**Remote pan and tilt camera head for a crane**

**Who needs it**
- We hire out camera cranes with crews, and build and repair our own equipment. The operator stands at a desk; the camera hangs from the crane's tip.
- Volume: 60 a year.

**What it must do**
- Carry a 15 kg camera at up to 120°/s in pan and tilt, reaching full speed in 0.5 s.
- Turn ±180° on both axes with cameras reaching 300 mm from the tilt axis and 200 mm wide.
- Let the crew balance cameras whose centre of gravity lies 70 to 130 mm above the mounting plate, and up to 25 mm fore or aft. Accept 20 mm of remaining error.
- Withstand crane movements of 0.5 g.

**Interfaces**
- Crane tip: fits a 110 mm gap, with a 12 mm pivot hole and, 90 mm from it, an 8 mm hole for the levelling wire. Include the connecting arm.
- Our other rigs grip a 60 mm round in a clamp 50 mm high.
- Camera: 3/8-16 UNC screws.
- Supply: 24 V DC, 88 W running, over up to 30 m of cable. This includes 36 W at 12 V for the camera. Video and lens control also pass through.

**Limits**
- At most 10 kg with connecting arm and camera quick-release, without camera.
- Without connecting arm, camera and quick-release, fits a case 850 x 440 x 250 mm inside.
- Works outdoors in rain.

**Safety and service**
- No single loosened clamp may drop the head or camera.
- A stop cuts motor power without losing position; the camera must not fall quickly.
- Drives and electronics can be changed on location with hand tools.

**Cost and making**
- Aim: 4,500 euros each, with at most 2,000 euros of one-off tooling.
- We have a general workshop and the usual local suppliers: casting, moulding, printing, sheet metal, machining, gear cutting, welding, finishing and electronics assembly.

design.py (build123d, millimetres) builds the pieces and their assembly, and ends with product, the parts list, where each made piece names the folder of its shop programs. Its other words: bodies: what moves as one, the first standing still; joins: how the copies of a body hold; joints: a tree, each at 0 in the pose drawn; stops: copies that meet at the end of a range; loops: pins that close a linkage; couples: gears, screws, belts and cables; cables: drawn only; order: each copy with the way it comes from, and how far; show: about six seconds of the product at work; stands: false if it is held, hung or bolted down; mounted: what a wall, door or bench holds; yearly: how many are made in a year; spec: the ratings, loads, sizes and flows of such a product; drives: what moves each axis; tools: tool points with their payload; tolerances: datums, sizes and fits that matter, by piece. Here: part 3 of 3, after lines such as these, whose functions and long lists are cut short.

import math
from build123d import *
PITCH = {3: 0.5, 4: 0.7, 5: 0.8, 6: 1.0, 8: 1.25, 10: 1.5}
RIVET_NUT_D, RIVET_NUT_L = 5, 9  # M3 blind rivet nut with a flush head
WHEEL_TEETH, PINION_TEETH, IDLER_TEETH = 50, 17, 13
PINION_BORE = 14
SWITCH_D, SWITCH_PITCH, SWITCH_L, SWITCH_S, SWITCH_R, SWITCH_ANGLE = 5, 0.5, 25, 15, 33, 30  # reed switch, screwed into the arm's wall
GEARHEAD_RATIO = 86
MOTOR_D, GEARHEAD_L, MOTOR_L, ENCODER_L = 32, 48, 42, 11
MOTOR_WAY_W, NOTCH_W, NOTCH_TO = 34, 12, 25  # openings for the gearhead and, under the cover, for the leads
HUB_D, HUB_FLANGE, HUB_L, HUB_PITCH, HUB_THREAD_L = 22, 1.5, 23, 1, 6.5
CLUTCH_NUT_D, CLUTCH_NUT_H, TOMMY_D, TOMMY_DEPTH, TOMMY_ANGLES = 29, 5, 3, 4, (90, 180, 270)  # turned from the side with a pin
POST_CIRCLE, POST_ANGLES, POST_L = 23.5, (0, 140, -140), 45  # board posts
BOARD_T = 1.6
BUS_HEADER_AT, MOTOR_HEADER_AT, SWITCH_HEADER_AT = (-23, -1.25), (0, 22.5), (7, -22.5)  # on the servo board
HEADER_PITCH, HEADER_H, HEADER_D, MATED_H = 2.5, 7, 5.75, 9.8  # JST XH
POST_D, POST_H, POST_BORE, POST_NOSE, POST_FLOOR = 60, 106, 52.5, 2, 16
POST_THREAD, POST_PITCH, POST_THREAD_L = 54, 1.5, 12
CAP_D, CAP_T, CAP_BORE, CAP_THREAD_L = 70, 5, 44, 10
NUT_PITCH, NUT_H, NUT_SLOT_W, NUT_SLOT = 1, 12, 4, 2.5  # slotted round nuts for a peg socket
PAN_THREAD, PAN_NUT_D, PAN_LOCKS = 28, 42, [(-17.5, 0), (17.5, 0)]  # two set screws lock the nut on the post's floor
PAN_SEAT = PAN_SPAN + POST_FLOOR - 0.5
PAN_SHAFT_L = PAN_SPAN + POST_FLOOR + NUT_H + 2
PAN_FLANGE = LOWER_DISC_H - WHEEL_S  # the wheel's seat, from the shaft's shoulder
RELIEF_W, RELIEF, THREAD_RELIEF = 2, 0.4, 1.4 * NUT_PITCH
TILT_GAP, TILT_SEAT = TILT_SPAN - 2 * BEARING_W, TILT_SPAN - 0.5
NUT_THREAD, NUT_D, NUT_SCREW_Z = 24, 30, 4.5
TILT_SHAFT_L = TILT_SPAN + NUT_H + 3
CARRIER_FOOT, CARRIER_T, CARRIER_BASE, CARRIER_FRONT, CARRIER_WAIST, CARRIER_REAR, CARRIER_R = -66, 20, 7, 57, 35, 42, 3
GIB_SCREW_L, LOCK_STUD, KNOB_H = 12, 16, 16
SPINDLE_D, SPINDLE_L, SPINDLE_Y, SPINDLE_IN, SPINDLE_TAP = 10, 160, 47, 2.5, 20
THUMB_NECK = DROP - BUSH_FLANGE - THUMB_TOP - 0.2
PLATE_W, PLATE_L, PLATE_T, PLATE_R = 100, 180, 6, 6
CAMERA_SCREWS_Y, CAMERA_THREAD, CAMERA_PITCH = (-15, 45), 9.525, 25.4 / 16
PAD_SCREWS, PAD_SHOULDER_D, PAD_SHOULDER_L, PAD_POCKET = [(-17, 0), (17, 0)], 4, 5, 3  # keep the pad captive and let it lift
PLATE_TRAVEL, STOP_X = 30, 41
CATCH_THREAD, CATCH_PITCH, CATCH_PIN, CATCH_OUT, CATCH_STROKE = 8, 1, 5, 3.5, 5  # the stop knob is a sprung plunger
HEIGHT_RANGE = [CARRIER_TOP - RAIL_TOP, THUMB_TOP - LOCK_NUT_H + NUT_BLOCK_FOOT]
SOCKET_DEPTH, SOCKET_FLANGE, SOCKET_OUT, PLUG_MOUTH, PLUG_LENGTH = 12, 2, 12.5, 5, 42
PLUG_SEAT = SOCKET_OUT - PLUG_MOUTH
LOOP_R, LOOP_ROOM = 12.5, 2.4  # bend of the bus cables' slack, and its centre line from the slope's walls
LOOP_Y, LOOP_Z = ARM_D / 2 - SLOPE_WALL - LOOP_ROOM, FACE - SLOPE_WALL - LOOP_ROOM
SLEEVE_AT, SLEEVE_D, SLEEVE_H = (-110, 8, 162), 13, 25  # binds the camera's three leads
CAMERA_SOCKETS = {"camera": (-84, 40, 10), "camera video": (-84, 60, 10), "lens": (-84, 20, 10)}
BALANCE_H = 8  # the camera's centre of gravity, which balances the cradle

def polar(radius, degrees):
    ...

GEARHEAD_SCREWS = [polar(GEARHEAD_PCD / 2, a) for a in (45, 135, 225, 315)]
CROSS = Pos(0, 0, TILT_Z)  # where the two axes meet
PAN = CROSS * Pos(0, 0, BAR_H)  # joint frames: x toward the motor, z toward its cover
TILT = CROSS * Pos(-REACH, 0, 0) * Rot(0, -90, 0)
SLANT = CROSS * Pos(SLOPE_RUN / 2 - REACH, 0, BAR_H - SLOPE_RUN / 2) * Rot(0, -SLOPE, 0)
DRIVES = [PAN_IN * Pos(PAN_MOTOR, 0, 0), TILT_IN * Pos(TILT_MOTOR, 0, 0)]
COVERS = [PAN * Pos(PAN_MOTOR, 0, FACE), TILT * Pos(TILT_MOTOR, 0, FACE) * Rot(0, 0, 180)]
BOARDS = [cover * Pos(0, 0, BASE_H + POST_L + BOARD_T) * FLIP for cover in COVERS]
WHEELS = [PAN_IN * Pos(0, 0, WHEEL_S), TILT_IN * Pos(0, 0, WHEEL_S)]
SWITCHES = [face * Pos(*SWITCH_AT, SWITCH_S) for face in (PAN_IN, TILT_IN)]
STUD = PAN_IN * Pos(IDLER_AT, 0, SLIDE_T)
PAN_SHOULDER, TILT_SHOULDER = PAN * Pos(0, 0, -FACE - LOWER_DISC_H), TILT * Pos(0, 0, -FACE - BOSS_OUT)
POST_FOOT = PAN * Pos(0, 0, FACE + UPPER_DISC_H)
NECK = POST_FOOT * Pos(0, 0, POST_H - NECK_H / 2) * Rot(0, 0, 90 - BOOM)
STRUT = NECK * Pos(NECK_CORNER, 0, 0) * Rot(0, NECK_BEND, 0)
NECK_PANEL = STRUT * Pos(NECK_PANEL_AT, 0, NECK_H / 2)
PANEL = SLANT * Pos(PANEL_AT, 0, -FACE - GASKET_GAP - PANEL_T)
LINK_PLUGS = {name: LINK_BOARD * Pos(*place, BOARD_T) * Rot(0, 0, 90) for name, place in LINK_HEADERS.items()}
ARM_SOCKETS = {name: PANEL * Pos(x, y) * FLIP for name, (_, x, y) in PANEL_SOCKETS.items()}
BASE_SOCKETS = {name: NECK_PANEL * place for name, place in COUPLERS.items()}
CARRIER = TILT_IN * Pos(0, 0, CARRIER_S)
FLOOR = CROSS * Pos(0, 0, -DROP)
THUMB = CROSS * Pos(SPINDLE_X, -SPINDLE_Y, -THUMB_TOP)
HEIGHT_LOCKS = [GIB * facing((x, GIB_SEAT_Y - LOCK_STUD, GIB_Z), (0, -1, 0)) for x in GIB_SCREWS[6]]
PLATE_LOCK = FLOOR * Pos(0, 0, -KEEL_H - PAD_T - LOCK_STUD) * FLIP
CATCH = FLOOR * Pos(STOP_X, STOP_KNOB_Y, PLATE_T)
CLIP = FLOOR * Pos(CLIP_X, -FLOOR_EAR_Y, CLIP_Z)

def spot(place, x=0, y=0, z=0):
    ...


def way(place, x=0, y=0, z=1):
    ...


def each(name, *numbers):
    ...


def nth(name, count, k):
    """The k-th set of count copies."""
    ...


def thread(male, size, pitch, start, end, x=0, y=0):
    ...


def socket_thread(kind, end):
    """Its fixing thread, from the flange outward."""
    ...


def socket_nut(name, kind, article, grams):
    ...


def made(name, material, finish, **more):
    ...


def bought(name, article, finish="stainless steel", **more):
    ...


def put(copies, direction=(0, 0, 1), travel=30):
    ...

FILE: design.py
def back(direction):
    return [-v for v in direction]


ALUMINIUM, SHEET, STAINLESS = "aluminium 6061-T6", "aluminium 5052-H32", "stainless steel 303"
POWDER, ANODISED, BLACK_STEEL = "#343436 paint", "#2e2f32 anodised aluminium", "blackened steel"
GEARMOTOR = "DC servo motor 24 V 20 W 35 mNm 5300 rpm with low-play planetary gearbox 86:1 (4.5 N m, cross-drilled 8 mm shaft on ball bearings, 250 N radial at 10 mm) and encoder 512 lines"
PLUNGER = "sprung indexing plunger M8 x 1, pin 5, stroke 5"
OUTLET_THREADS = [socket_thread("outlet", PLUG_MOUTH), thread(False, 12, 1, PLUG_MOUTH, PLUG_MOUTH - PLUG_SEAT)]
PIN_PLUG_THREADS = [thread(True, 12, 1, 0, 0.5 - PLUG_SEAT)]
PAN_BEARING = "sealed deep-groove ball bearing 6906-2RS, 30 x 47 x 9"
TILT_BEARING = "sealed deep-groove ball bearing 6005-2RS, 25 x 47 x 12"
SPINDLE_BEARING = "sealed deep-groove ball bearing 608-2RS, 8 x 22 x 7"
HYBRID = "M12 Y-coded hybrid 8-pole, 4 power contacts of 6 A and 4 for signals"
CAMERA = "broadcast camera with wide-angle lens"
UP, DOWN, FRONT, REAR, LEFT, RIGHT = (0, 0, 1), (0, 0, -1), (0, -1, 0), (0, 1, 0), (-1, 0, 0), (1, 0, 0)

PIECES = {
    **made("Post clamp", ALUMINIUM, POWDER), **made("Neck beam", ALUMINIUM, POWDER), **made("Neck strut", ALUMINIUM, POWDER), **made("Fork leg", ALUMINIUM, POWDER),
    **made("Neck panel", SHEET, ANODISED), **made("Connector panel", SHEET, ANODISED),
    **made("Top bar", ALUMINIUM, POWDER), **made("Slope", ALUMINIUM, POWDER), **made("Slope plate", ALUMINIUM, POWDER), **made("Upright", ALUMINIUM, POWDER), **made("Tilt boss", ALUMINIUM, POWDER),
    **made("Pan post", ALUMINIUM, "#39414d anodised aluminium", threads=[thread(False, POST_THREAD, POST_PITCH, POST_H, POST_H - POST_THREAD_L)]),
    **made("Post cap", ALUMINIUM, ANODISED, threads=[thread(True, POST_THREAD, POST_PITCH, -3, -CAP_THREAD_L)]),
    **made("Pan shaft", STAINLESS, "stainless steel", threads=[thread(True, PAN_THREAD, NUT_PITCH, PAN_SEAT + RELIEF_W, PAN_SHAFT_L)]),
    **made("Tilt shaft", STAINLESS, "stainless steel", threads=[thread(True, NUT_THREAD, NUT_PITCH, TILT_SEAT + RELIEF_W, TILT_SHAFT_L)]),
    **made("Pan nut", STAINLESS, "stainless steel", threads=[thread(False, PAN_THREAD, NUT_PITCH, 0, NUT_H)]),
    **made("Shaft nut", STAINLESS, "stainless steel", threads=[thread(False, NUT_THREAD, NUT_PITCH, 0, NUT_H)]),
    **made("Upper hub disc", ALUMINIUM, "#55565a anodised aluminium"), **made("Lower hub disc", ALUMINIUM, "#55565a anodised aluminium"),
    **made("Crush sleeve", ALUMINIUM, "aluminium"), **made("Pan spacer", ALUMINIUM, "aluminium"), **made("Tilt spacer", ALUMINIUM, "aluminium"), **made("Bearing ring", ALUMINIUM, "aluminium"),
    **made("Wheel", "acetal (POM)", "#d9d4b8 plastic"), **made("Idler", STAINLESS, "stainless steel"), **made("Pinion", "brass C360", "brass"),
    **made("Idler stud", STAINLESS, "stainless steel"), **made("End washer", STAINLESS, "stainless steel"), **made("Clutch washer", "stainless steel 304", "stainless steel"),
    **made("Clutch hub", STAINLESS, "stainless steel", threads=[thread(True, PINION_BORE, HUB_PITCH, HUB_L - HUB_THREAD_L, HUB_L)]),
    **made("Clutch nut", STAINLESS, "stainless steel", threads=[thread(False, PINION_BORE, HUB_PITCH, 0, CLUTCH_NUT_H)]),
    **made("Motor slide", ALUMINIUM, ANODISED), **made("Tilt motor slide", ALUMINIUM, ANODISED),
    **made("Pan guard", "stainless steel 304", "stainless steel"), **made("Tilt guard", "stainless steel 304", "stainless steel"), **made("Cover base", ALUMINIUM, ANODISED),
    **made("Drive cover", ALUMINIUM, "#3a3b3e anodised aluminium"), **made("Cover gasket", "rubber EPDM", "black rubber"), **made("Panel gasket", "rubber EPDM", "black rubber"),
    **made("Servo board", "FR4", "green plastic"), **made("Connector board", "FR4", "green plastic"),
    **made("Cradle carrier", ALUMINIUM, ANODISED), **made("Cradle upright", ALUMINIUM, ANODISED), **made("Cradle floor", ALUMINIUM, ANODISED), **made("Spindle lug", ALUMINIUM, ANODISED),
    **made("Gib", ALUMINIUM, ANODISED), **made("Thumb wheel", ALUMINIUM, "#1f66c4 anodised aluminium"),
    **made("Sliding plate", ALUMINIUM, "aluminium"), **made("Pressure pad", "stainless steel 304", "stainless steel"),

    **bought("Bearing inner ring", TILT_BEARING, "steel", material="bearing steel 100Cr6", grams=28),
    **bought("Bearing outer ring", TILT_BEARING, "steel", material="bearing steel 100Cr6", grams=52),
    **bought("Pan bearing inner ring", PAN_BEARING, "steel", material="bearing steel 100Cr6", grams=18),
    **bought("Pan bearing outer ring", PAN_BEARING, "steel", material="bearing steel 100Cr6", grams=31),
    **bought("Pan shim", "shim ring 30 x 35 x 0.5", material="stainless steel 304", grams=1),
    **bought("Rivet nut", "blind rivet nut M3, flush head, for a 5 mm hole", material="stainless steel 304", grams=0.8, threads=[thread(False, 3, 0.5, -4, -RIVET_NUT_L)]),
    **bought("Gearhead case", GEARMOTOR, "steel", material="steel", grams=135, threads=[thread(False, 3, 0.5, 0, -6, *place) for place in GEARHEAD_SCREWS]),
    **bought("Gearhead output", GEARMOTOR, "steel", material="steel", grams=90), **bought("Motor stator", GEARMOTOR, BLACK_STEEL, material="steel", grams=135),
    **bought("Motor rotor", GEARMOTOR, "copper", material="copper", grams=40), **bought("Encoder", GEARMOTOR, "black plastic", material="PBT-GF30", grams=14),
    **bought("Clutch disc spring", "disc spring DIN 2093 C 28 x 14.2 x 0.8, free height 1.8, 740 N", material="stainless spring steel 301", grams=2.9),
    **bought("Clutch lining", "friction washer 14.2 x 22 x 1, resin-bonded clutch lining, friction 0.3", "#4a3b2c plastic", material="phenolic laminate", grams=0.4),
    **bought("Clutch pin", "slotted spring pin ISO 8752 3 x 12", material="stainless spring steel 301", grams=0.4), **bought("Limit magnet", "MAGNET 6x3", "nickel"),
    **bought("Limit switch", "sealed reed switch M5 x 0.5 x 25 with lead, 0.5 A", material="stainless steel 303", grams=4, threads=[thread(True, SWITCH_D, SWITCH_PITCH, 0, -SWITCH_L)]),
    **bought("Idler bush", "sintered bronze bush 8 x 10 x 12", "bronze", material="sintered bronze", grams=2),
    **bought("Spindle bush", "flanged polymer plain bearing 10 x 12 x 7, flange 18 x 1", "dark grey plastic", material="acetal (POM)", grams=0.6),
    **bought("Spindle bearing inner ring", SPINDLE_BEARING, "steel", material="bearing steel 100Cr6", grams=4),
    **bought("Spindle bearing outer ring", SPINDLE_BEARING, "steel", material="bearing steel 100Cr6", grams=8),
    **bought("Slide liner", "PTFE-faced bronze bearing strip 10 x 0.5, cut to 90", "dark grey plastic", material="phosphor bronze", grams=3),
    **bought("Cover seal", "ORING 56x1.5", "black rubber", material="rubber EPDM"),
    **bought("Thermal pad", "self-adhesive thermal pad 18 x 18 x 6, 5 W/mK", "grey rubber", material="silicone", grams=6),
    **bought("Cable grommet", "slit push-in cable bush for a 22 mm hole", "black plastic", material="PA6", grams=1),
    **bought("End cap", "ribbed tube insert 60 x 40 x 2.5", "#2a2a2c plastic", material="LDPE", grams=10),
    **bought("Dowel", "ISO2338 4x10"), **bought("Hub screw", "ISO4762 M5x70"), **bought("Post screw", "ISO4762 M5x12"), **bought("Ring screw", "ISO4762 M4x8"),
    **bought("Stop screw", "ISO4762 M4x6"), **bought("Wheel screw", "ISO4762 M4x10"), **bought("Lug screw", "ISO4762 M4x20"), **bought("Slide screw", "ISO4762 M4x70"),
    **bought("Floor screw", "ISO4762 M6x20"), **bought("Gearhead screw", "ISO10642 M3x8"), **bought("End screw", "ISO10642 M4x10"), **bought("Idler screw", "ISO10642 M4x30"),
    **bought("Carrier screw", "ISO10642 M5x16"), **bought("Nut set screw", "ISO4026 M3x3"), **bought("Clutch set screw", "ISO4026 M3x6"),
    **bought("Pan nut set screw", "ISO4026 M4x10"), **bought("Gib screw", "ISO4026 M4x12"),
    **bought("Pad screw", "shoulder screw 4 x 5, M3", material="stainless steel 303", grams=1.5, threads=[thread(True, 3, 0.5, -PAD_SHOULDER_L, -PAD_SHOULDER_L - 3.5)]),
    **bought("Panel screw", "ISO7380 M3x10"), **bought("Cover screw", "ISO7380 M3x6"), **bought("Board screw", "ISO7380 M3x6"), **bought("Clip screw", "ISO7380 M3x6"),
    **bought("Wheel washer", "ISO7089 M4"), **bought("Slide washer", "ISO7089 M4"), **bought("Clamp washer", "ISO7089 M8"), **bought("Clamp nut", "ISO4032 M8"),
    **bought("Height spindle", "ROD M10x160"), **bought("Spindle nut", "ISO4035 M10"), **bought("Standoff", "STANDOFF M3x12"),
    **bought("Board post", "hexagon spacer M3 x 45, male and female", "aluminium", material=ALUMINIUM, grams=3, threads=[thread(True, 3, 0.5, 0, -6), thread(False, 3, 0.5, POST_L, POST_L - 7)]),
    **bought("Clamp lever", "adjustable clamping lever M8 x 55", "black paint", material="zinc", grams=70, threads=[thread(True, 8, 1.25, 0, -55)]),
    **bought("Height lock knob", "star knob 25 with stainless stud M6 x 16, flat point", "black plastic", material="stainless steel 303", grams=11, threads=[thread(True, 6, 1, 0, -LOCK_STUD)]),
    **bought("Plate lock knob", "star knob 25 with stainless stud M6 x 16, flat point", "black plastic", material="stainless steel 303", grams=11, threads=[thread(True, 6, 1, 0, -LOCK_STUD)]),
    **bought("Stop sleeve", PLUNGER, BLACK_STEEL, material="stainless steel 303", grams=9, threads=[thread(True, CATCH_THREAD, CATCH_PITCH, 0, -PLATE_T)]),
    **bought("Stop knob", PLUNGER, "black plastic", material="stainless steel 303", grams=7),
    **bought("Camera screw", "camera screw 3/8-16 UNC x 14, flat head", material="stainless steel 303", grams=14, threads=[thread(True, CAMERA_THREAD, CAMERA_PITCH, 0, -14)]),
    **bought("Cable clip", "P-clip 8 mm", "dark grey plastic", material="PA6", grams=1), **bought("Cable sleeve", "heat-shrink sleeve 19/9.5, cut to 25", "white plastic", material="LDPE", grams=1),
    **bought("Tie base", "self-adhesive cable tie base 19 x 19", "#b9a37c plastic", material="PA6", grams=1),
    **bought("Bus header", "header JST XH 5-pole 3 A", "white plastic", material="PA6 V0", grams=0.6), **bought("Bus plug", "keyed plug JST XH 5-pole 3 A", "white plastic", material="PA6 V0", grams=0.6),
    **bought("Switch header", "header JST XH 2-pole 3 A", "white plastic", material="PA6 V0", grams=0.3), **bought("Switch plug", "keyed plug JST XH 2-pole 3 A", "white plastic", material="PA6 V0", grams=0.3),
    **bought("Motor header", "header JST XH 6-pole 3 A", "white plastic", material="PA6 V0", grams=0.7), **bought("Motor plug", "keyed plug JST XH 6-pole 3 A", "white plastic", material="PA6 V0", grams=0.7),
    **bought("Round socket", f"rear-mounting panel socket {HYBRID}, pins", "nickel", material="brass C360", grams=12, threads=[socket_thread("inlet", SOCKET_OUT)]),
    **bought("Round plug", f"keyed cable plug {HYBRID}, sleeves", "black plastic", material="brass C360", grams=16, threads=[thread(False, 12, 1, 0, PLUG_SEAT)]),
    **bought("Round coupler", f"panel feed-through {HYBRID}, pins to sleeves", "nickel", material="brass C360", grams=22, threads=OUTLET_THREADS),
    **bought("Round pin plug", f"keyed cable plug {HYBRID}, pins", "black plastic", material="brass C360", grams=16, threads=PIN_PLUG_THREADS),
    **bought("Camera socket", "rear-mounting panel socket M12 B-coded 5-pole 4 A, sleeves", "nickel", material="brass C360", grams=16, threads=OUTLET_THREADS),
    **bought("Camera plug", "keyed cable plug M12 B-coded 5-pole 4 A, pins", "black plastic", material="brass C360", grams=16, threads=PIN_PLUG_THREADS),
    **bought("Remote socket", "panel feed-through M8 4-pole", "nickel", material="brass C360", grams=9, threads=[socket_thread("lens", SOCKET_OUT)]),
    **bought("Remote plug", "keyed cable plug M8 4-pole", "black plastic", material="brass C360", grams=8, threads=[thread(False, 8, 1, 0, PLUG_SEAT)]),
    **bought("Video socket", "insulated panel socket BNC 75 ohm", "nickel", material="brass C360", grams=8, threads=[socket_thread("video", PLUG_MOUTH - 0.5)]),
    **bought("Video coupler", "insulated panel feed-through BNC 75 ohm", "nickel", material="brass C360", grams=12, threads=[socket_thread("video", PLUG_MOUTH - 0.5)]),
    **bought("Video plug", "cable plug BNC 75 ohm", "nickel", material="brass C360", grams=12),
    **bought("Camera video plug", "cable plug BNC 75 ohm with black boot", "black plastic", material="brass C360", grams=12),
    **socket_nut("Round socket nut", "inlet", "panel nut M12 x 1", 2), **socket_nut("Outlet nut", "outlet", "panel nut M16 x 1.5", 3),
    **socket_nut("Video socket nut", "video", "panel nut 1/2-28 UNEF", 2), **socket_nut("Remote socket nut", "lens", "panel nut M8 x 1", 1),

    **bought("Camera base plate", "quick-release tripod adapter with wedge latch", "#17181a paint", material=ALUMINIUM, grams=350, threads=[thread(False, CAMERA_THREAD, CAMERA_PITCH, 0, 10, 0, y) for y in CAMERA_SCREWS_Y]),

    **bought("Camera body", CAMERA, "#34383c paint", prop=True, material=ALUMINIUM, grams=4600),
    **bought("Camera lens", CAMERA, "#2b2c2e plastic", prop=True, material=ALUMINIUM, grams=1700), **bought("Camera glass", CAMERA, "#080c18 plastic", prop=True, material="glass", grams=80),
    **bought("Camera viewfinder", CAMERA, "#4a5257 paint", prop=True, material="ABS", grams=650), **bought("Camera microphone", CAMERA, "#6a6668 plastic", prop=True, material="ABS", grams=90),
}

CAMERA_COPIES = [f"Camera {part}-1" for part in ("body", "lens", "glass", "viewfinder", "microphone")]


def gearmotor(k):
    return [f"{part}-{k + 1}" for part in ("Gearhead case", "Gearhead output", "Motor stator", "Motor rotor", "Encoder")]


def pinion_set(k):
    singles = ("Gearhead output", "Clutch hub", "Clutch pin", "Pinion", "Clutch washer", "Clutch disc spring", "Clutch nut", "Clutch set screw")
    return [f"{part}-{k + 1}" for part in singles] + nth("Clutch lining", 2, k)


def drive_frame(k):
    singles = ("Gearhead case", "Motor stator", "Encoder", "Cover gasket", "Cover base", "Cover seal", "Drive cover", "Servo board", "Thermal pad", "Limit switch",
               *[f"{kind} {half}" for kind in HEADERS for half in ("header", "plug")])
    sets = (("Slide washer", 4), ("Slide screw", 4), ("Gearhead screw", 4), ("Cover screw", 2), ("Board post", 3), ("Board screw", 3))
    return [SLIDES[k], *nth(GUARDS[k], 2, 0), *[f"{part}-{k + 1}" for part in singles], *[copy for part, count in sets for copy in nth(part, count, k)]]


SLIDES, GUARDS, HEADERS = ["Motor slide-1", "Tilt motor slide-1"], ["Pan guard", "Tilt guard"], ("Bus", "Motor", "Switch")
ARM_SOCKET_COPIES = ["Round socket-1", "Camera socket-1", "Video socket-1", "Video socket-2"]
ARM_SOCKET_NUTS = ["Round socket nut-1", "Outlet nut-2", "Video socket nut-2", "Video socket nut-3"]
ARM_PLUGS = ["Round plug-1", "Camera plug-1", "Video plug-2", "Camera video plug-1"]

BODIES = {
    "base": ["Post clamp-1"],
    "arm": ["Top bar-1", "Slope-1", *nth("Slope plate", 2, 0), "Upright-1", "Tilt boss-1", "Bearing ring-1", "Ring screw-1", "Upper hub disc-1", "Lower hub disc-1", *nth("End cap", 2, 0), *nth("Crush sleeve", 4, 0),
            *nth("Hub screw", 4, 0), *nth("Pan bearing outer ring", 2, 0), *nth("Bearing outer ring", 2, 0),
            *drive_frame(0), *drive_frame(1), "Idler stud-1", "Idler screw-1", "End washer-2", "Tie base-1", "Cable sleeve-1", "Panel gasket-1", "Connector panel-1",
            "Connector board-1", *nth("Panel screw", 4, 1), *nth("Standoff", 4, 0), *each("Board screw", 7, 8, 9, 10), *nth("Bus header", 2, 1), *nth("Bus plug", 2, 1),
            *ARM_SOCKET_COPIES, *ARM_SOCKET_NUTS, *ARM_PLUGS],
    "pan idler": ["Idler-1", "Idler bush-1"],
    "pan pinion": pinion_set(0), "pan rotor": ["Motor rotor-1"],
    "tilt pinion": pinion_set(1), "tilt rotor": ["Motor rotor-2"],
    "tilt hub": ["Tilt shaft-1", "Tilt spacer-1", *nth("Bearing inner ring", 2, 0), "Shaft nut-1", "Nut set screw-1", "Wheel-2", "Limit magnet-2", *each("Dowel", 2, 3), *nth("Wheel washer", 4, 1),
                 *nth("Wheel screw", 4, 1), "Cradle carrier-1", *nth("Carrier screw", 4, 0), "Gib-1", *nth("Gib screw", 2, 0), *nth("Slide liner", 4, 0)],
    "lower lock": ["Height lock knob-1"], "upper lock": ["Height lock knob-2"],
    "cradle": ["Cradle upright-1", "Cradle floor-1", "Spindle lug-1", *nth("Lug screw", 2, 0), *each("Dowel", 4, 5), *nth("Floor screw", 3, 0), "Spindle bush-1", "Spindle bearing outer ring-1",
               "Cable clip-1", "Clip screw-1", "Pressure pad-1", *nth("Pad screw", 2, 0)],
    "spindle": ["Height spindle-1", "Spindle nut-1", "Thumb wheel-1", "Spindle bearing inner ring-1", "End washer-1", "End screw-1"],
    "plate lock": ["Plate lock knob-1"],
    "platform": ["Sliding plate-1", "Stop sleeve-1", "Stop screw-1", *nth("Camera screw", 2, 0), "Camera base plate-1", *CAMERA_COPIES],
    "safety catch": ["Stop knob-1"],
}

# The wheel, carrier, gearhead, ring, end, pad and idler screws and all set screws go in with medium thread lock, the limit switches with thread sealant.
# The motor slides are bedded in grease, and the height spindle is greased; the gears and the clutch run dry.
JOINS = [
    # TIG welds; the boss's outer one is dressed flush for the cover's gasket
    ["Top bar-1", "Slope-1", "weld"], ["Slope-1", "Upright-1", "weld"], *[[copy, "Slope-1", "weld"] for copy in nth("Slope plate", 2, 0)], ["Tilt boss-1", "Upright-1", "weld"],
    ["Post clamp-1", "Neck beam-1", "weld"], ["Neck beam-1", "Neck strut-1", "weld"], ["Fork leg-1", "Neck strut-1", "weld"], ["Fork leg-2", "Neck strut-1", "weld"],
    ["Post clamp-1", "Pan post-1", "clamp"],
    *[[copy, "Pan shaft-1", "press"] for copy in nth("Cable grommet", 2, 0)], ["End cap-1", "Top bar-1", "press"], ["End cap-2", "Upright-1", "press"],  # by their ribs
    ["Pan bearing outer ring-1", "Lower hub disc-1", "press"], ["Pan bearing outer ring-2", "Upper hub disc-1", "press"],
    *[[copy, "Tilt boss-1", "press"] for copy in nth("Bearing outer ring", 2, 0)],
    *[[copy, "Neck strut-1", "crimp"] for copy in nth("Rivet nut", 4, 0)],  # upset behind the wall with rivet nut pliers
    ["Dowel-1", "Pan shaft-1", "press"], *[[copy, "Tilt shaft-1", "press"] for copy in each("Dowel", 2, 3)], *[[copy, "Cradle floor-1", "press"] for copy in each("Dowel", 4, 5)],
    ["Idler bush-1", "Idler-1", "press"], ["Spindle bush-1", "Cradle floor-1", "press"], ["Spindle bearing outer ring-1", "Cradle floor-1", "press"],
    *[[f"Clutch pin-{n}", f"{part}-{n}", "press"] for part in ("Clutch hub", "Gearhead output") for n in (1, 2)],
    *[[f"Limit magnet-{n}", f"Wheel-{n}", "press"] for n in (1, 2)],  # the shaft's flange also keeps it in
    *[[copy, "Cradle carrier-1", "glue"] for copy in each("Slide liner", 1, 2, 3)], ["Slide liner-4", "Gib-1", "glue"],  # epoxy on their bronze backs
    ["Tie base-1", "Upright-1", "glue"],  # self-adhesive
    *[[copy, "Connector panel-1", "press"] for copy in nth("Standoff", 4, 0)],  # self-clinching: the sheet flows into a groove under the head
    *[[f"{kind} header-{n}", f"Servo board-{n}", "solder"] for kind in HEADERS for n in (1, 2)],
    *[[f"Thermal pad-{n}", f"Servo board-{n}", "glue"] for n in (1, 2)],  # self-adhesive
    *[[copy, "Connector board-1", "solder"] for copy in [*nth("Bus header", 2, 1), *ARM_SOCKET_COPIES]],
    # Crimped to their cables, these plugs go in by hand and hold by a friction catch
    *[[f"Bus plug-{n}", f"Bus header-{n}", "press"] for n in (1, 2, 3, 4)], *[[f"{kind} plug-{n}", f"{kind} header-{n}", "press"] for kind in HEADERS[1:] for n in (1, 2)],
    ["Video plug-1", "Video coupler-1", "press"], ["Video plug-2", "Video socket-1", "press"], ["Camera video plug-1", "Video socket-2", "press"],  # a bayonet, locked by a quarter turn
]


def hinge(name, on_body, moves, place, axis, **more):
    return {"name": name, "type": "hinge", "on": on_body, "moves": moves, "at": spot(place), "axis": list(axis), **more}


def lock(name, on_body, place):
    """Half a turn frees the slide; the knob is not captive."""
    return {"name": name, "type": "screw", "on": on_body, "moves": name, "at": spot(place), "axis": way(place), "pitch": PITCH[6], "range": [0, 360 * LOCK_STUD / PITCH[6]], "comes_out": True}


# Pan and tilt have no hard stops. Each wheel's magnet closes a limit switch near both ends of the range; there the servo board sets its encoder count anew, whatever
# the clutch has slipped, and drives no further than 180 degrees. A long camera meets the hanging leads at about 55 degrees of tilt: the desk keeps narrower limits for it.
UNLOCKED = {"lower lock": 180, "upper lock": 180}
JOINTS = [
    hinge("pan", "base", "arm", PAN, UP, range=[-180, 180]),
    hinge("tilt", "arm", "tilt hub", TILT, RIGHT, range=[-180, 180]),
    hinge("pan idler", "arm", "pan idler", STUD, UP),
    *[hinge(f"{axis} {part}", "arm", f"{axis} {part}", drive, direction) for axis, drive, direction in zip(("pan", "tilt"), DRIVES, (UP, RIGHT)) for part in ("pinion", "rotor")],
    *[lock(name, "tilt hub", place) for name, place in zip(UNLOCKED, HEIGHT_LOCKS)],
    {"name": "cradle height", "type": "slide", "on": "tilt hub", "moves": "cradle", "at": spot(CARRIER, z=CARRIER_BASE), "axis": list(UP), "range": HEIGHT_RANGE,
     "after": UNLOCKED, "holds_by": ["Slide liner-4", "Cradle upright-1"]},
    {"name": "spindle", "type": "screw", "on": "tilt hub", "moves": "spindle", "at": spot(THUMB), "axis": list(UP), "pitch": PITCH[SPINDLE_D],
     "range": [360 * v / PITCH[SPINDLE_D] for v in HEIGHT_RANGE], "after": UNLOCKED},
    lock("plate lock", "cradle", PLATE_LOCK),
    {"name": "fore and aft", "type": "slide", "on": "cradle", "moves": "platform", "at": spot(FLOOR), "axis": list(REAR), "range": [-PLATE_TRAVEL, PLATE_TRAVEL],
     "after": {"plate lock": 180}, "holds_by": ["Pressure pad-1", "Sliding plate-1"]},
    {"name": "safety catch", "type": "slide", "on": "platform", "moves": "safety catch", "at": spot(CATCH), "axis": list(UP), "range": [0, CATCH_STROKE]},
]

LAST_STAGE = WHEEL_TEETH / PINION_TEETH
COUPLES = [
    {"follows": "pan idler", "drive": "pan", "ratio": WHEEL_TEETH / IDLER_TEETH, "between": ["Idler-1", "Wheel-1"]},
    {"follows": "pan pinion", "drive": "pan idler", "ratio": -IDLER_TEETH / PINION_TEETH, "between": ["Pinion-1", "Idler-1"]},
    {"follows": "pan rotor", "drive": "pan pinion", "ratio": GEARHEAD_RATIO, "between": ["Motor rotor-1", "Gearhead output-1"], "unit": True},
    {"follows": "tilt pinion", "drive": "tilt", "ratio": -LAST_STAGE, "between": ["Pinion-2", "Wheel-2"]},
    {"follows": "tilt rotor", "drive": "tilt pinion", "ratio": GEARHEAD_RATIO, "between": ["Motor rotor-2", "Gearhead output-2"], "unit": True},
]


def drive_steps(k, name):
    """Gearmotor, clutch and pinion are built on the motor slide; the wheel follows, and then the clutch's spring and nut, which reach over it."""
    out, side, n = way(DRIVES[k]), way(DRIVES[k], 1, 0, 0), k + 1
    inner_lining, outer_lining = nth("Clutch lining", 2, k)
    steps = [put(SLIDES[k]), put(gearmotor(k), back(out), 40), put(nth("Gearhead screw", 4, k), out, 20), put(f"Clutch hub-{n}", out), put(f"Clutch pin-{n}", side, 20)]
    steps += [put(copy, out, 25) for copy in (inner_lining, f"Pinion-{n}", outer_lining, f"Clutch washer-{n}")]
    if name == "pan":
        steps += [put("Idler stud-1", out), {"group": "idler", "steps": [put("Idler-1"), put("Idler bush-1", out, 15)]}, put("@idler", out), put("End washer-2", out), put("Idler screw-1", out, 45)]
    return [{"group": f"{name} drive", "steps": steps}, put(f"@{name} drive", out, 110), put(f"Cover gasket-{n}", back(out), 60), put(f"Cover base-{n}", back(out), 70),
            put(nth(GUARDS[k], 2, 0), out), put(nth("Slide washer", 4, k), out), put(nth("Slide screw", 4, k), out, 75),
            {"group": f"{name} wheel", "steps": [put(f"Wheel-{n}"), put(f"Limit magnet-{n}", back(out), 10)]},
            put(f"@{name} wheel", out), put(nth("Wheel washer", 4, k), out, 15), put(nth("Wheel screw", 4, k), out, 20),
            put(f"Clutch disc spring-{n}", out, 15), put(f"Clutch nut-{n}", out, 15), put(f"Clutch set screw-{n}", side, 15),
            put(f"Cover seal-{n}", back(out), 70), put(nth("Board post", 3, k), back(out), 60),
            {"group": f"{name} board", "steps": [put(f"Servo board-{n}"), *[put([f"{kind} {half}-{n}" for kind in HEADERS], out, 10) for half in ("header", "plug")]]},
            put(f"@{name} board", back(out)), put(nth("Board screw", 3, k), back(out), 10), put(f"Thermal pad-{n}", back(out), 10), put(f"Drive cover-{n}", back(out), 75),
            *[put(copy, way(COVERS[k], 0, y, 0), 10) for copy, y in zip(nth("Cover screw", 2, k), (-1, 1))]]


def shaft_steps(k, name):
    """The shaft goes through the first bearing, and then centres the spacer and the second."""
    out = way(WHEELS[k])
    return [{"group": f"{name} shaft", "steps": [put(f"{name.title()} shaft-1"), put(f"Dowel-{k + 1}", out, 20)]}, put(f"@{name} shaft", out, 140)]


def bearing(name, n):
    return [f"{name} inner ring-{n}", f"{name} outer ring-{n}"]


INWARD, BEHIND, UP_THE_STRUT = way(PANEL), way(NECK_PANEL), way(STRUT, -1, 0, 0)
ORDER = [
    {"group": "gooseneck", "steps": [put("Neck beam-1"), put("Post clamp-1", way(NECK, -1, 0, 0)), put("Neck strut-1", way(STRUT, 1, 0, 0)),
                                     *[put(f"Fork leg-{n}", way(STRUT, 0, side, 0)) for n, side in ((1, -1), (2, 1))]]},
    put("@gooseneck"), put(nth("Rivet nut", 4, 0), BEHIND, 15), put("Neck panel-1", BEHIND), put(nth("Panel screw", 4, 0), BEHIND, 15),
    put(["Round coupler-1", "Video coupler-1", "Remote socket-1"], back(UP_THE_STRUT), 20), put(["Outlet nut-1", "Video socket nut-1", "Remote socket nut-1"], UP_THE_STRUT, 15),
    {"group": "head", "steps": [
        put("Upright-1"), put("Tilt boss-1", RIGHT, 50), put("Slope-1", way(SLANT, 1, 0, 0)), put("Top bar-1", RIGHT), put("Slope plate-1", FRONT), put("Slope plate-2", REAR),
        put("Limit switch-1", DOWN, 15), put("Limit switch-2", RIGHT, 15), put("Tie base-1", RIGHT, 10),
        put(bearing("Bearing", 1), LEFT, 50), put("Bearing ring-1", LEFT, 45), put("Ring screw-1", DOWN, 40), *shaft_steps(1, "tilt"), put("Tilt spacer-1", LEFT, 55),
        put(bearing("Bearing", 2), LEFT, 35), put("Shaft nut-1", LEFT, 20), put("Nut set screw-1", REAR, 10),
        put(nth("Crush sleeve", 4, 0), UP, 45), put("Lower hub disc-1", DOWN), put("Upper hub disc-1", UP), put(nth("Hub screw", 4, 0), UP, 80),
        put(bearing("Pan bearing", 1), DOWN, 20), *shaft_steps(0, "pan"), put("Pan spacer-1", UP, 110), put("Pan shim-1", UP, 45), put(bearing("Pan bearing", 2), UP, 45),
        put("Pan post-1", UP, 60), put("Post screw-1", FRONT, 25), put("Pan nut-1", UP, 100), put(nth("Pan nut set screw", 2, 0), UP, 100),
        {"group": "connector board", "steps": [put("Connector board-1"), put(ARM_SOCKET_COPIES, back(INWARD), 10), put(nth("Bus header", 2, 1), INWARD, 10)]},
        {"group": "connector panel", "steps": [
            put("Connector panel-1"), put(nth("Standoff", 4, 0), back(INWARD), 15), put("@connector board", INWARD, 20), put(each("Board screw", 7, 8, 9, 10), INWARD, 10),
            put(ARM_SOCKET_NUTS, back(INWARD), 15), put(nth("Bus plug", 2, 1), INWARD, 10), put("Panel gasket-1", INWARD)]},
        put("@connector panel", back(INWARD), 40), put(nth("Panel screw", 4, 1), back(INWARD), 15),
        *drive_steps(1, "tilt"), *drive_steps(0, "pan"),
        put("Cable grommet-1", DOWN, 25), put("Cable grommet-2", UP, 90),
        put("End cap-1", RIGHT, 20), put("End cap-2", DOWN, 20),
        put("Dowel-3", RIGHT, 15), put("Cradle carrier-1", RIGHT, 20), put(nth("Carrier screw", 4, 0), RIGHT, 30),
        put("Slide liner-1", RIGHT, 15), {"put": ["Slide liner-2"], "path": [[2, 0, 0], [0, 8, 0], [15, 0, 0]]}, put("Slide liner-3", REAR, 15),
        {"group": "gib", "steps": [put("Gib-1"), put("Slide liner-4", FRONT, 10)]}, put("@gib", UP, 95), put(nth("Gib screw", 2, 0), REAR, 15),
        {"group": "cradle", "steps": [
            put("Cradle floor-1"), put(each("Dowel", 4, 5), UP, 15), put("Spindle bush-1", UP, 15), put(bearing("Spindle bearing", 1), DOWN, 15), put("Cradle upright-1", UP, 15),
            put(nth("Floor screw", 3, 0), DOWN, 30), put("Thumb wheel-1", UP, 25), put("End washer-1", DOWN, 10), put("End screw-1", DOWN, 15), put("Cable clip-1", FRONT, 10),
            put("Clip screw-1", FRONT, 10), put("Pressure pad-1", UP, 10), put(nth("Pad screw", 2, 0), DOWN, 15)]},
        put("@cradle", DOWN, 130), put("Spindle nut-1", FRONT, 25), put("Height spindle-1", UP, 165), put("Spindle lug-1", UP, 20), put(nth("Lug screw", 2, 0), UP, 25),
        put(nth("Height lock knob", 2, 0), REAR, 20), put("Plate lock knob-1", DOWN, 20)]},
    put("@head", DOWN, 70), put("Post cap-1", UP, 20),
    put("Clamp nut-1", way(NECK, 0, 1, 0), 20), put("Clamp washer-1", way(NECK, 0, -1, 0), 10), put("Clamp lever-1", way(NECK, 0, -1, 0), 60),
    {"group": "platform", "steps": [put("Sliding plate-1"), put("Camera base plate-1", UP, 10), put(nth("Camera screw", 2, 0), DOWN, 20), put("Stop screw-1", DOWN, 10)]},
    put("@platform", REAR, 140), put(["Stop sleeve-1", "Stop knob-1"], UP, 20), put(CAMERA_COPIES, FRONT, 400),
    put(["Round pin plug-1", "Video plug-1", "Remote plug-1"], UP_THE_STRUT, 15), put(ARM_PLUGS, back(INWARD), 15), put("Cable sleeve-1", FRONT, 15),
]


def via(body, place, point, direction=None):
    """A cable's point on a body, with its direction where that is fixed."""
    return [body, spot(place, *point), *([way(place, *direction)] if direction else [])]


def hung(body, *points):
    return [via(body, CROSS, point) for point in points]


def from_plug(body, socket, sign):
    return via(body, socket, (0, 0, PLUG_MOUTH + PLUG_LENGTH), (0, 0, sign))


def down_the_shaft(x, y):
    return [via("base", POST_FOOT, (x, y, POST_FLOOR + NUT_H + 25), DOWN), via("base", POST_FOOT, (x, y, 0), DOWN), via("base", PAN_SHOULDER, (x, y, PAN_FLANGE), DOWN)]


def motor_lead(k):
    board, (x, y) = BOARDS[k], MOTOR_HEADER_AT
    return [via("arm", board, (x, y, BOARD_T + MATED_H), UP), via("arm", board, (x + 4, y - 1, 19)), via("arm", board, (x + 11, y - 3, 20)), via("arm", board, (x + 13, y - 6, 15)),
            via("arm", board, (*polar(MOTOR_D / 2, 52), 13))]


def service_loop(x, sign):
    """Slack in the slope, so that the connector panel can be drawn out and unplugged."""
    turns = [polar(LOOP_R, angle) for angle in range(0, 181, 45)]
    return [via("arm", SLANT, (x + sign * s, sign * (c + LOOP_R - LOOP_Y), LOOP_Z), (sign * c / LOOP_R, -sign * s / LOOP_R, 0)) for c, s in turns]


def through_notch(k, y):
    return via("arm", COVERS[k], (4 - NOTCH_TO, y, 0), UP)


def up_to_board(k):
    return [through_notch(k, 1.5), via("arm", BOARDS[k], (*BUS_HEADER_AT, BOARD_T + MATED_H), DOWN)]


def switch_lead(k, *points):
    """Through the arm to the notch, and round the motor to its header."""
    round_the_motor = [via("arm", COVERS[k], (*polar(radius, angle), z)) for radius, angle, z in ((20, 186, 15), (18.5, 165, 24), (18.5, 130, 28), (21, 90, 33))]
    return [via("arm", SWITCHES[k], (0, 0, -SWITCH_L), DOWN), *points, through_notch(k, -2.5), *round_the_motor, via("arm", BOARDS[k], (*SWITCH_HEADER_AT, BOARD_T + MATED_H), DOWN)]


def to_camera(name, x, y, *points):
    """Through the sleeve and in a loop of slack to the camera."""
    return [*[via("arm", CROSS * Pos(SLEEVE_AT), (x, y, z), DOWN) for z in (SLEEVE_H, 0)], *hung("platform", *points), from_plug("platform", CROSS * Pos(CAMERA_SOCKETS[name]), -1)]


# Supply rails, all from the desk at the foot of the crane, which holds the battery (up to 29.4 V) or mains unit, its fuses, the power switch and the latching stop button.
# The crane's cables plug into the three feed-throughs behind the gooseneck. The blue cable has four cores of 0.75 mm2 on 6 A contacts, and a screened pair. The crane's 12 or 30 m are the same, but with motor cores of 2.5 mm2 that end in thin tails.
#   motor rail   24 V, 1.9 A running and 3.4 A for half a second; the stop button cuts it. Blue cable (1 + 1 cores); 3 A fuse and suppressor diode on the connector board.
#   steady rail  24 V, 1.75 A, and 2.3 A from a flat battery (21 V) over 30 m; only the power switch cuts it. Blue cable (1 + 1 cores); the camera's return meets the motors' only at the desk. It feeds the next two.
#   camera rail  12 V, 3 A, from a 3.5 A fuse and a step-down converter on the connector board; black camera cable.
#   logic rail   5 V, 60 mA; a 0.5 A fuse and a series diode on the connector board, the bus cables' fifth core, and a regulator on each servo board. The encoders count on through a stop.
# Pan motor (0.95 A, 1.7 A at peak), its encoder and limit switch: H-bridge (3.6 A, limited to 1.7 A) and processor on servo board 1, by the flat motor lead and the switch's lead; pan bus cable.
# Tilt motor, encoder and limit switch: the same on servo board 2; tilt bus cable. Both boards share one RS-485 pair in the blue cable, and halt if it falls silent.
# No brakes, no fans. After a stop a resistor keeps the bridges awake, too weak to turn a motor, and they short the motors: a camera 30 mm out of balance sinks at 15 degrees a second.
# Video: black coaxial lead, two insulated sockets on the connector board, red coaxial lead; its screen touches no supply return in the head.
# Zoom, focus and record: the thin black lead runs beside the others to the camera, and the looped leads go on to the lens.
# The three leads go through the pan shaft with their plugs on, in this order: red, blue, thin black. The slit grommets follow.
CABLES = [
    {"d": 8, "finish": "#1f9ad6 rubber", "through": [
        from_plug("base", BASE_SOCKETS["main"], 1), *hung("base", (160, 240, 515), (203, 240, 593), (174, 190, 649), (103, 110, 653), (51, 50, 624), (13, 3, 576)), *down_the_shaft(1.2, -3.7),
        *hung("arm", (20, -4, 322), (34, -4, 266), (22, -4, 226), (-13, 2, 214), (-52, 9, 239)), from_plug("arm", ARM_SOCKETS["main"], -1)]},
    {"d": 6, "finish": "#e0353a rubber", "through": [
        from_plug("base", BASE_SOCKETS["video"], 1), *hung("base", (148, 254, 515), (203, 252, 596), (175, 200, 654), (104, 122, 657), (51, 63, 629), (9, 14, 581)), *down_the_shaft(-4.2, 2.4),
        *hung("arm", (19, 4, 323), (34, 5, 267), (22, 7, 226), (-6, 0, 204), (-30, -8, 217), (-55, -12, 242)), from_plug("arm", ARM_SOCKETS["video"], -1)]},
    {"d": 3, "finish": "black rubber", "through": [
        from_plug("base", BASE_SOCKETS["lens"], 1), *hung("base", (125, 280, 497), (207, 300, 541), (184, 262, 584), (110, 120, 613), (50, 45, 594), (13, 14, 567)), *down_the_shaft(4.3, 4.3),
        *hung("arm", (20, 10, 323), (35, 11, 267), (23, 13, 227), (-12, 10, 215), (-51, 16, 240), (-72, 23, 268), (-94, 24, 276), (-105, 15, 240)),
        *to_camera("lens", 3.7, 0, (-101, -1, 110), (-94, -14, 60), (-92, -20, 10), (-92, -10, -14), (-92, 0, 10), (-90, 4, 70), (-86, 13, 82))]},
    {"d": 5, "finish": "black rubber", "through": [
        from_plug("arm", ARM_SOCKETS["camera"], 1), *hung("arm", (-109, 11, 240)),
        *to_camera("camera", -0.8, 2.6, (-110, -2, 100), (-110, -24, 30), (-102, -26, -45), (-106, 20, -70), (-108, 92, -30), (-106, 100, 75), (-90, 65, 112))]},
    {"d": 5, "finish": "black rubber", "through": [
        from_plug("arm", ARM_SOCKETS["camera video"], 1), *hung("arm", (-109, -4, 240)),
        *to_camera("camera video", -0.8, -2.6, (-110, -9, 100), (-110, -31, 30), (-102, -32, -48), (-106, 20, -77), (-108, 99, -33), (-104, 110, 65), (-90, 80, 96))]},
    {"d": 4, "finish": "grey rubber", "through": [
        via("arm", LINK_PLUGS["pan"], (0, 0, MATED_H), UP), *service_loop(22, -1), via("arm", SLANT, (55, 18, 10)), via("arm", PAN, (-80, 8, 0)), via("arm", PAN, (-45, 2, -4), RIGHT), via("arm", PAN, (-15, 15, -4)),
        via("arm", PAN, (0, 21, -4), RIGHT), via("arm", PAN, (15, 15, -6)), via("arm", PAN, (33, 4, -7)), *up_to_board(0)]},
    {"d": 4, "finish": "grey rubber", "through": [
        via("arm", LINK_PLUGS["tilt"], (0, 0, MATED_H), UP), *service_loop(-28, 1), via("arm", SLANT, (-58, -19, 10)), via("arm", TILT, (270, -10, 5), LEFT), via("arm", TILT, (95, 0, 0), LEFT), *up_to_board(1)]},
    *[{"d": 1.2, "finish": "grey plastic", "through": motor_lead(k)} for k in (0, 1)],
    {"d": 2, "finish": "grey plastic", "through": switch_lead(0, via("arm", PAN, (33, -14, 0)), via("arm", PAN, (45, -6, 7)))},
    {"d": 2, "finish": "grey plastic", "through": switch_lead(1, *[via("arm", TILT, point) for point in ((33, -16.5, -2), (40, -17, 0), (50, -19, 0), (61, -16.5, 0), (74, -8, 0), (75, 3, 6))])},
    {"d": 3, "finish": "black rubber", "through": [
        via("platform", CROSS, (-84, 12, -40), DOWN), *hung("cradle", (-78, 8, -100), (-96, -30, -113), (-116, -65, -102)), via("cradle", CLIP, (-1.7, -6.3, 5), DOWN), via("cradle", CLIP, (-1.7, -6.3, -5), DOWN),
        *hung("cradle", (-158, -68, -172), (-186, -68, -222), (-156, -68, -244), (-111, -68, -205), (-120, -68, -160)), via("cradle", CLIP, (1.7, -6.3, -5), UP),
        via("cradle", CLIP, (1.7, -6.3, 5), UP), *hung("cradle", (-114, -68, -106), (-91, -32, -115), (-72, 6, -101)), via("platform", CROSS, (-74, 12, -40), UP)]},
    {"d": 3, "finish": "black rubber", "through": [
        via("platform", CROSS, (-79, 24, -40), DOWN), *hung("cradle", (-79, 18, -102), (-102, -28, -115), (-117, -61, -107)), via("cradle", CLIP, (0, -3.4, 5), DOWN), via("cradle", CLIP, (0, -3.4, -5), DOWN),
        *hung("cradle", (-137, -58, -175), (-122, -56, -228), (-90, -56, -246), (-55, -66, -220), (-46, -100, -140)), via("platform", CROSS, (-46, -135, -16), UP)]},
]

HEAD_GRAMS = 6500  # with 100 for the camera's safety wire, a loose part
STAND_GRAMS = 2100 + 350  # an estimate of the crane's gooseneck and the camera's base plate

product = {
    "name": "Remote camera head, pan and tilt robot for a camera crane",
    "yearly": 60,
    "pieces": PIECES, "bodies": BODIES, "joins": JOINS, "joints": JOINTS, "couples": COUPLES, "order": ORDER, "cables": CABLES,
    "loops": [{"between": ["spindle", "cradle"], "at": spot(THUMB, z=-THUMB_NECK), "axis": list(UP)}],
    "stops": [{"joint": "cradle height", "at": HEIGHT_RANGE[0], "between": ["Spindle lug-1", "Cradle carrier-1"]},
              {"joint": "spindle", "at": 360 * HEIGHT_RANGE[1] / PITCH[SPINDLE_D], "between": ["Spindle nut-1", "Cradle carrier-1"]},
              {"joint": "fore and aft", "at": PLATE_TRAVEL, "between": ["Stop knob-1", "Cradle floor-1"]},
              {"joint": "fore and aft", "at": -PLATE_TRAVEL, "between": ["Stop screw-1", "Cradle floor-1"]}],
    # 35 mN m x 86 x 0.7 x 2.94 x 0.92 = 5.7 N m, and 10 at the current limit; the clutch slips at 11.5; 5300 rpm / 253 = 126 degrees a second
    "drives": [{"joint": axis, "by": [f"Motor stator-{n}", f"Motor rotor-{n}"], "rated": 5.5, "peak": 10, "speed": 120, "brake": False} for n, axis in ((1, "pan"), (2, "tilt"))],
    "tools": [{"on": "Camera body-1", "at": spot(CROSS, z=BALANCE_H), "payload_kg": 15}],
    "tolerances": {"together": [["Cradle upright", "Cradle floor"], ["Tilt shaft", "Cradle carrier"]]},
    "stands": False, "mounted": ["Fork leg-1", "Fork leg-2"],
    "show": [{"move": {"pan": 60, "tilt": 25}, "seconds": 1.2}, {"move": {"pan": -130, "tilt": -35}, "seconds": 2}, {"move": {"pan": -30, "tilt": 50}, "seconds": 1.5},
             {"move": {"pan": 0, "tilt": 0}, "seconds": 1.3}],
    "spec": {"grams": HEAD_GRAMS + STAND_GRAMS, "volts": 24, "watts": 88, "use": "outdoor"},  # 46 W for the motors, 3 for the logic, 39 for the camera's 36
}
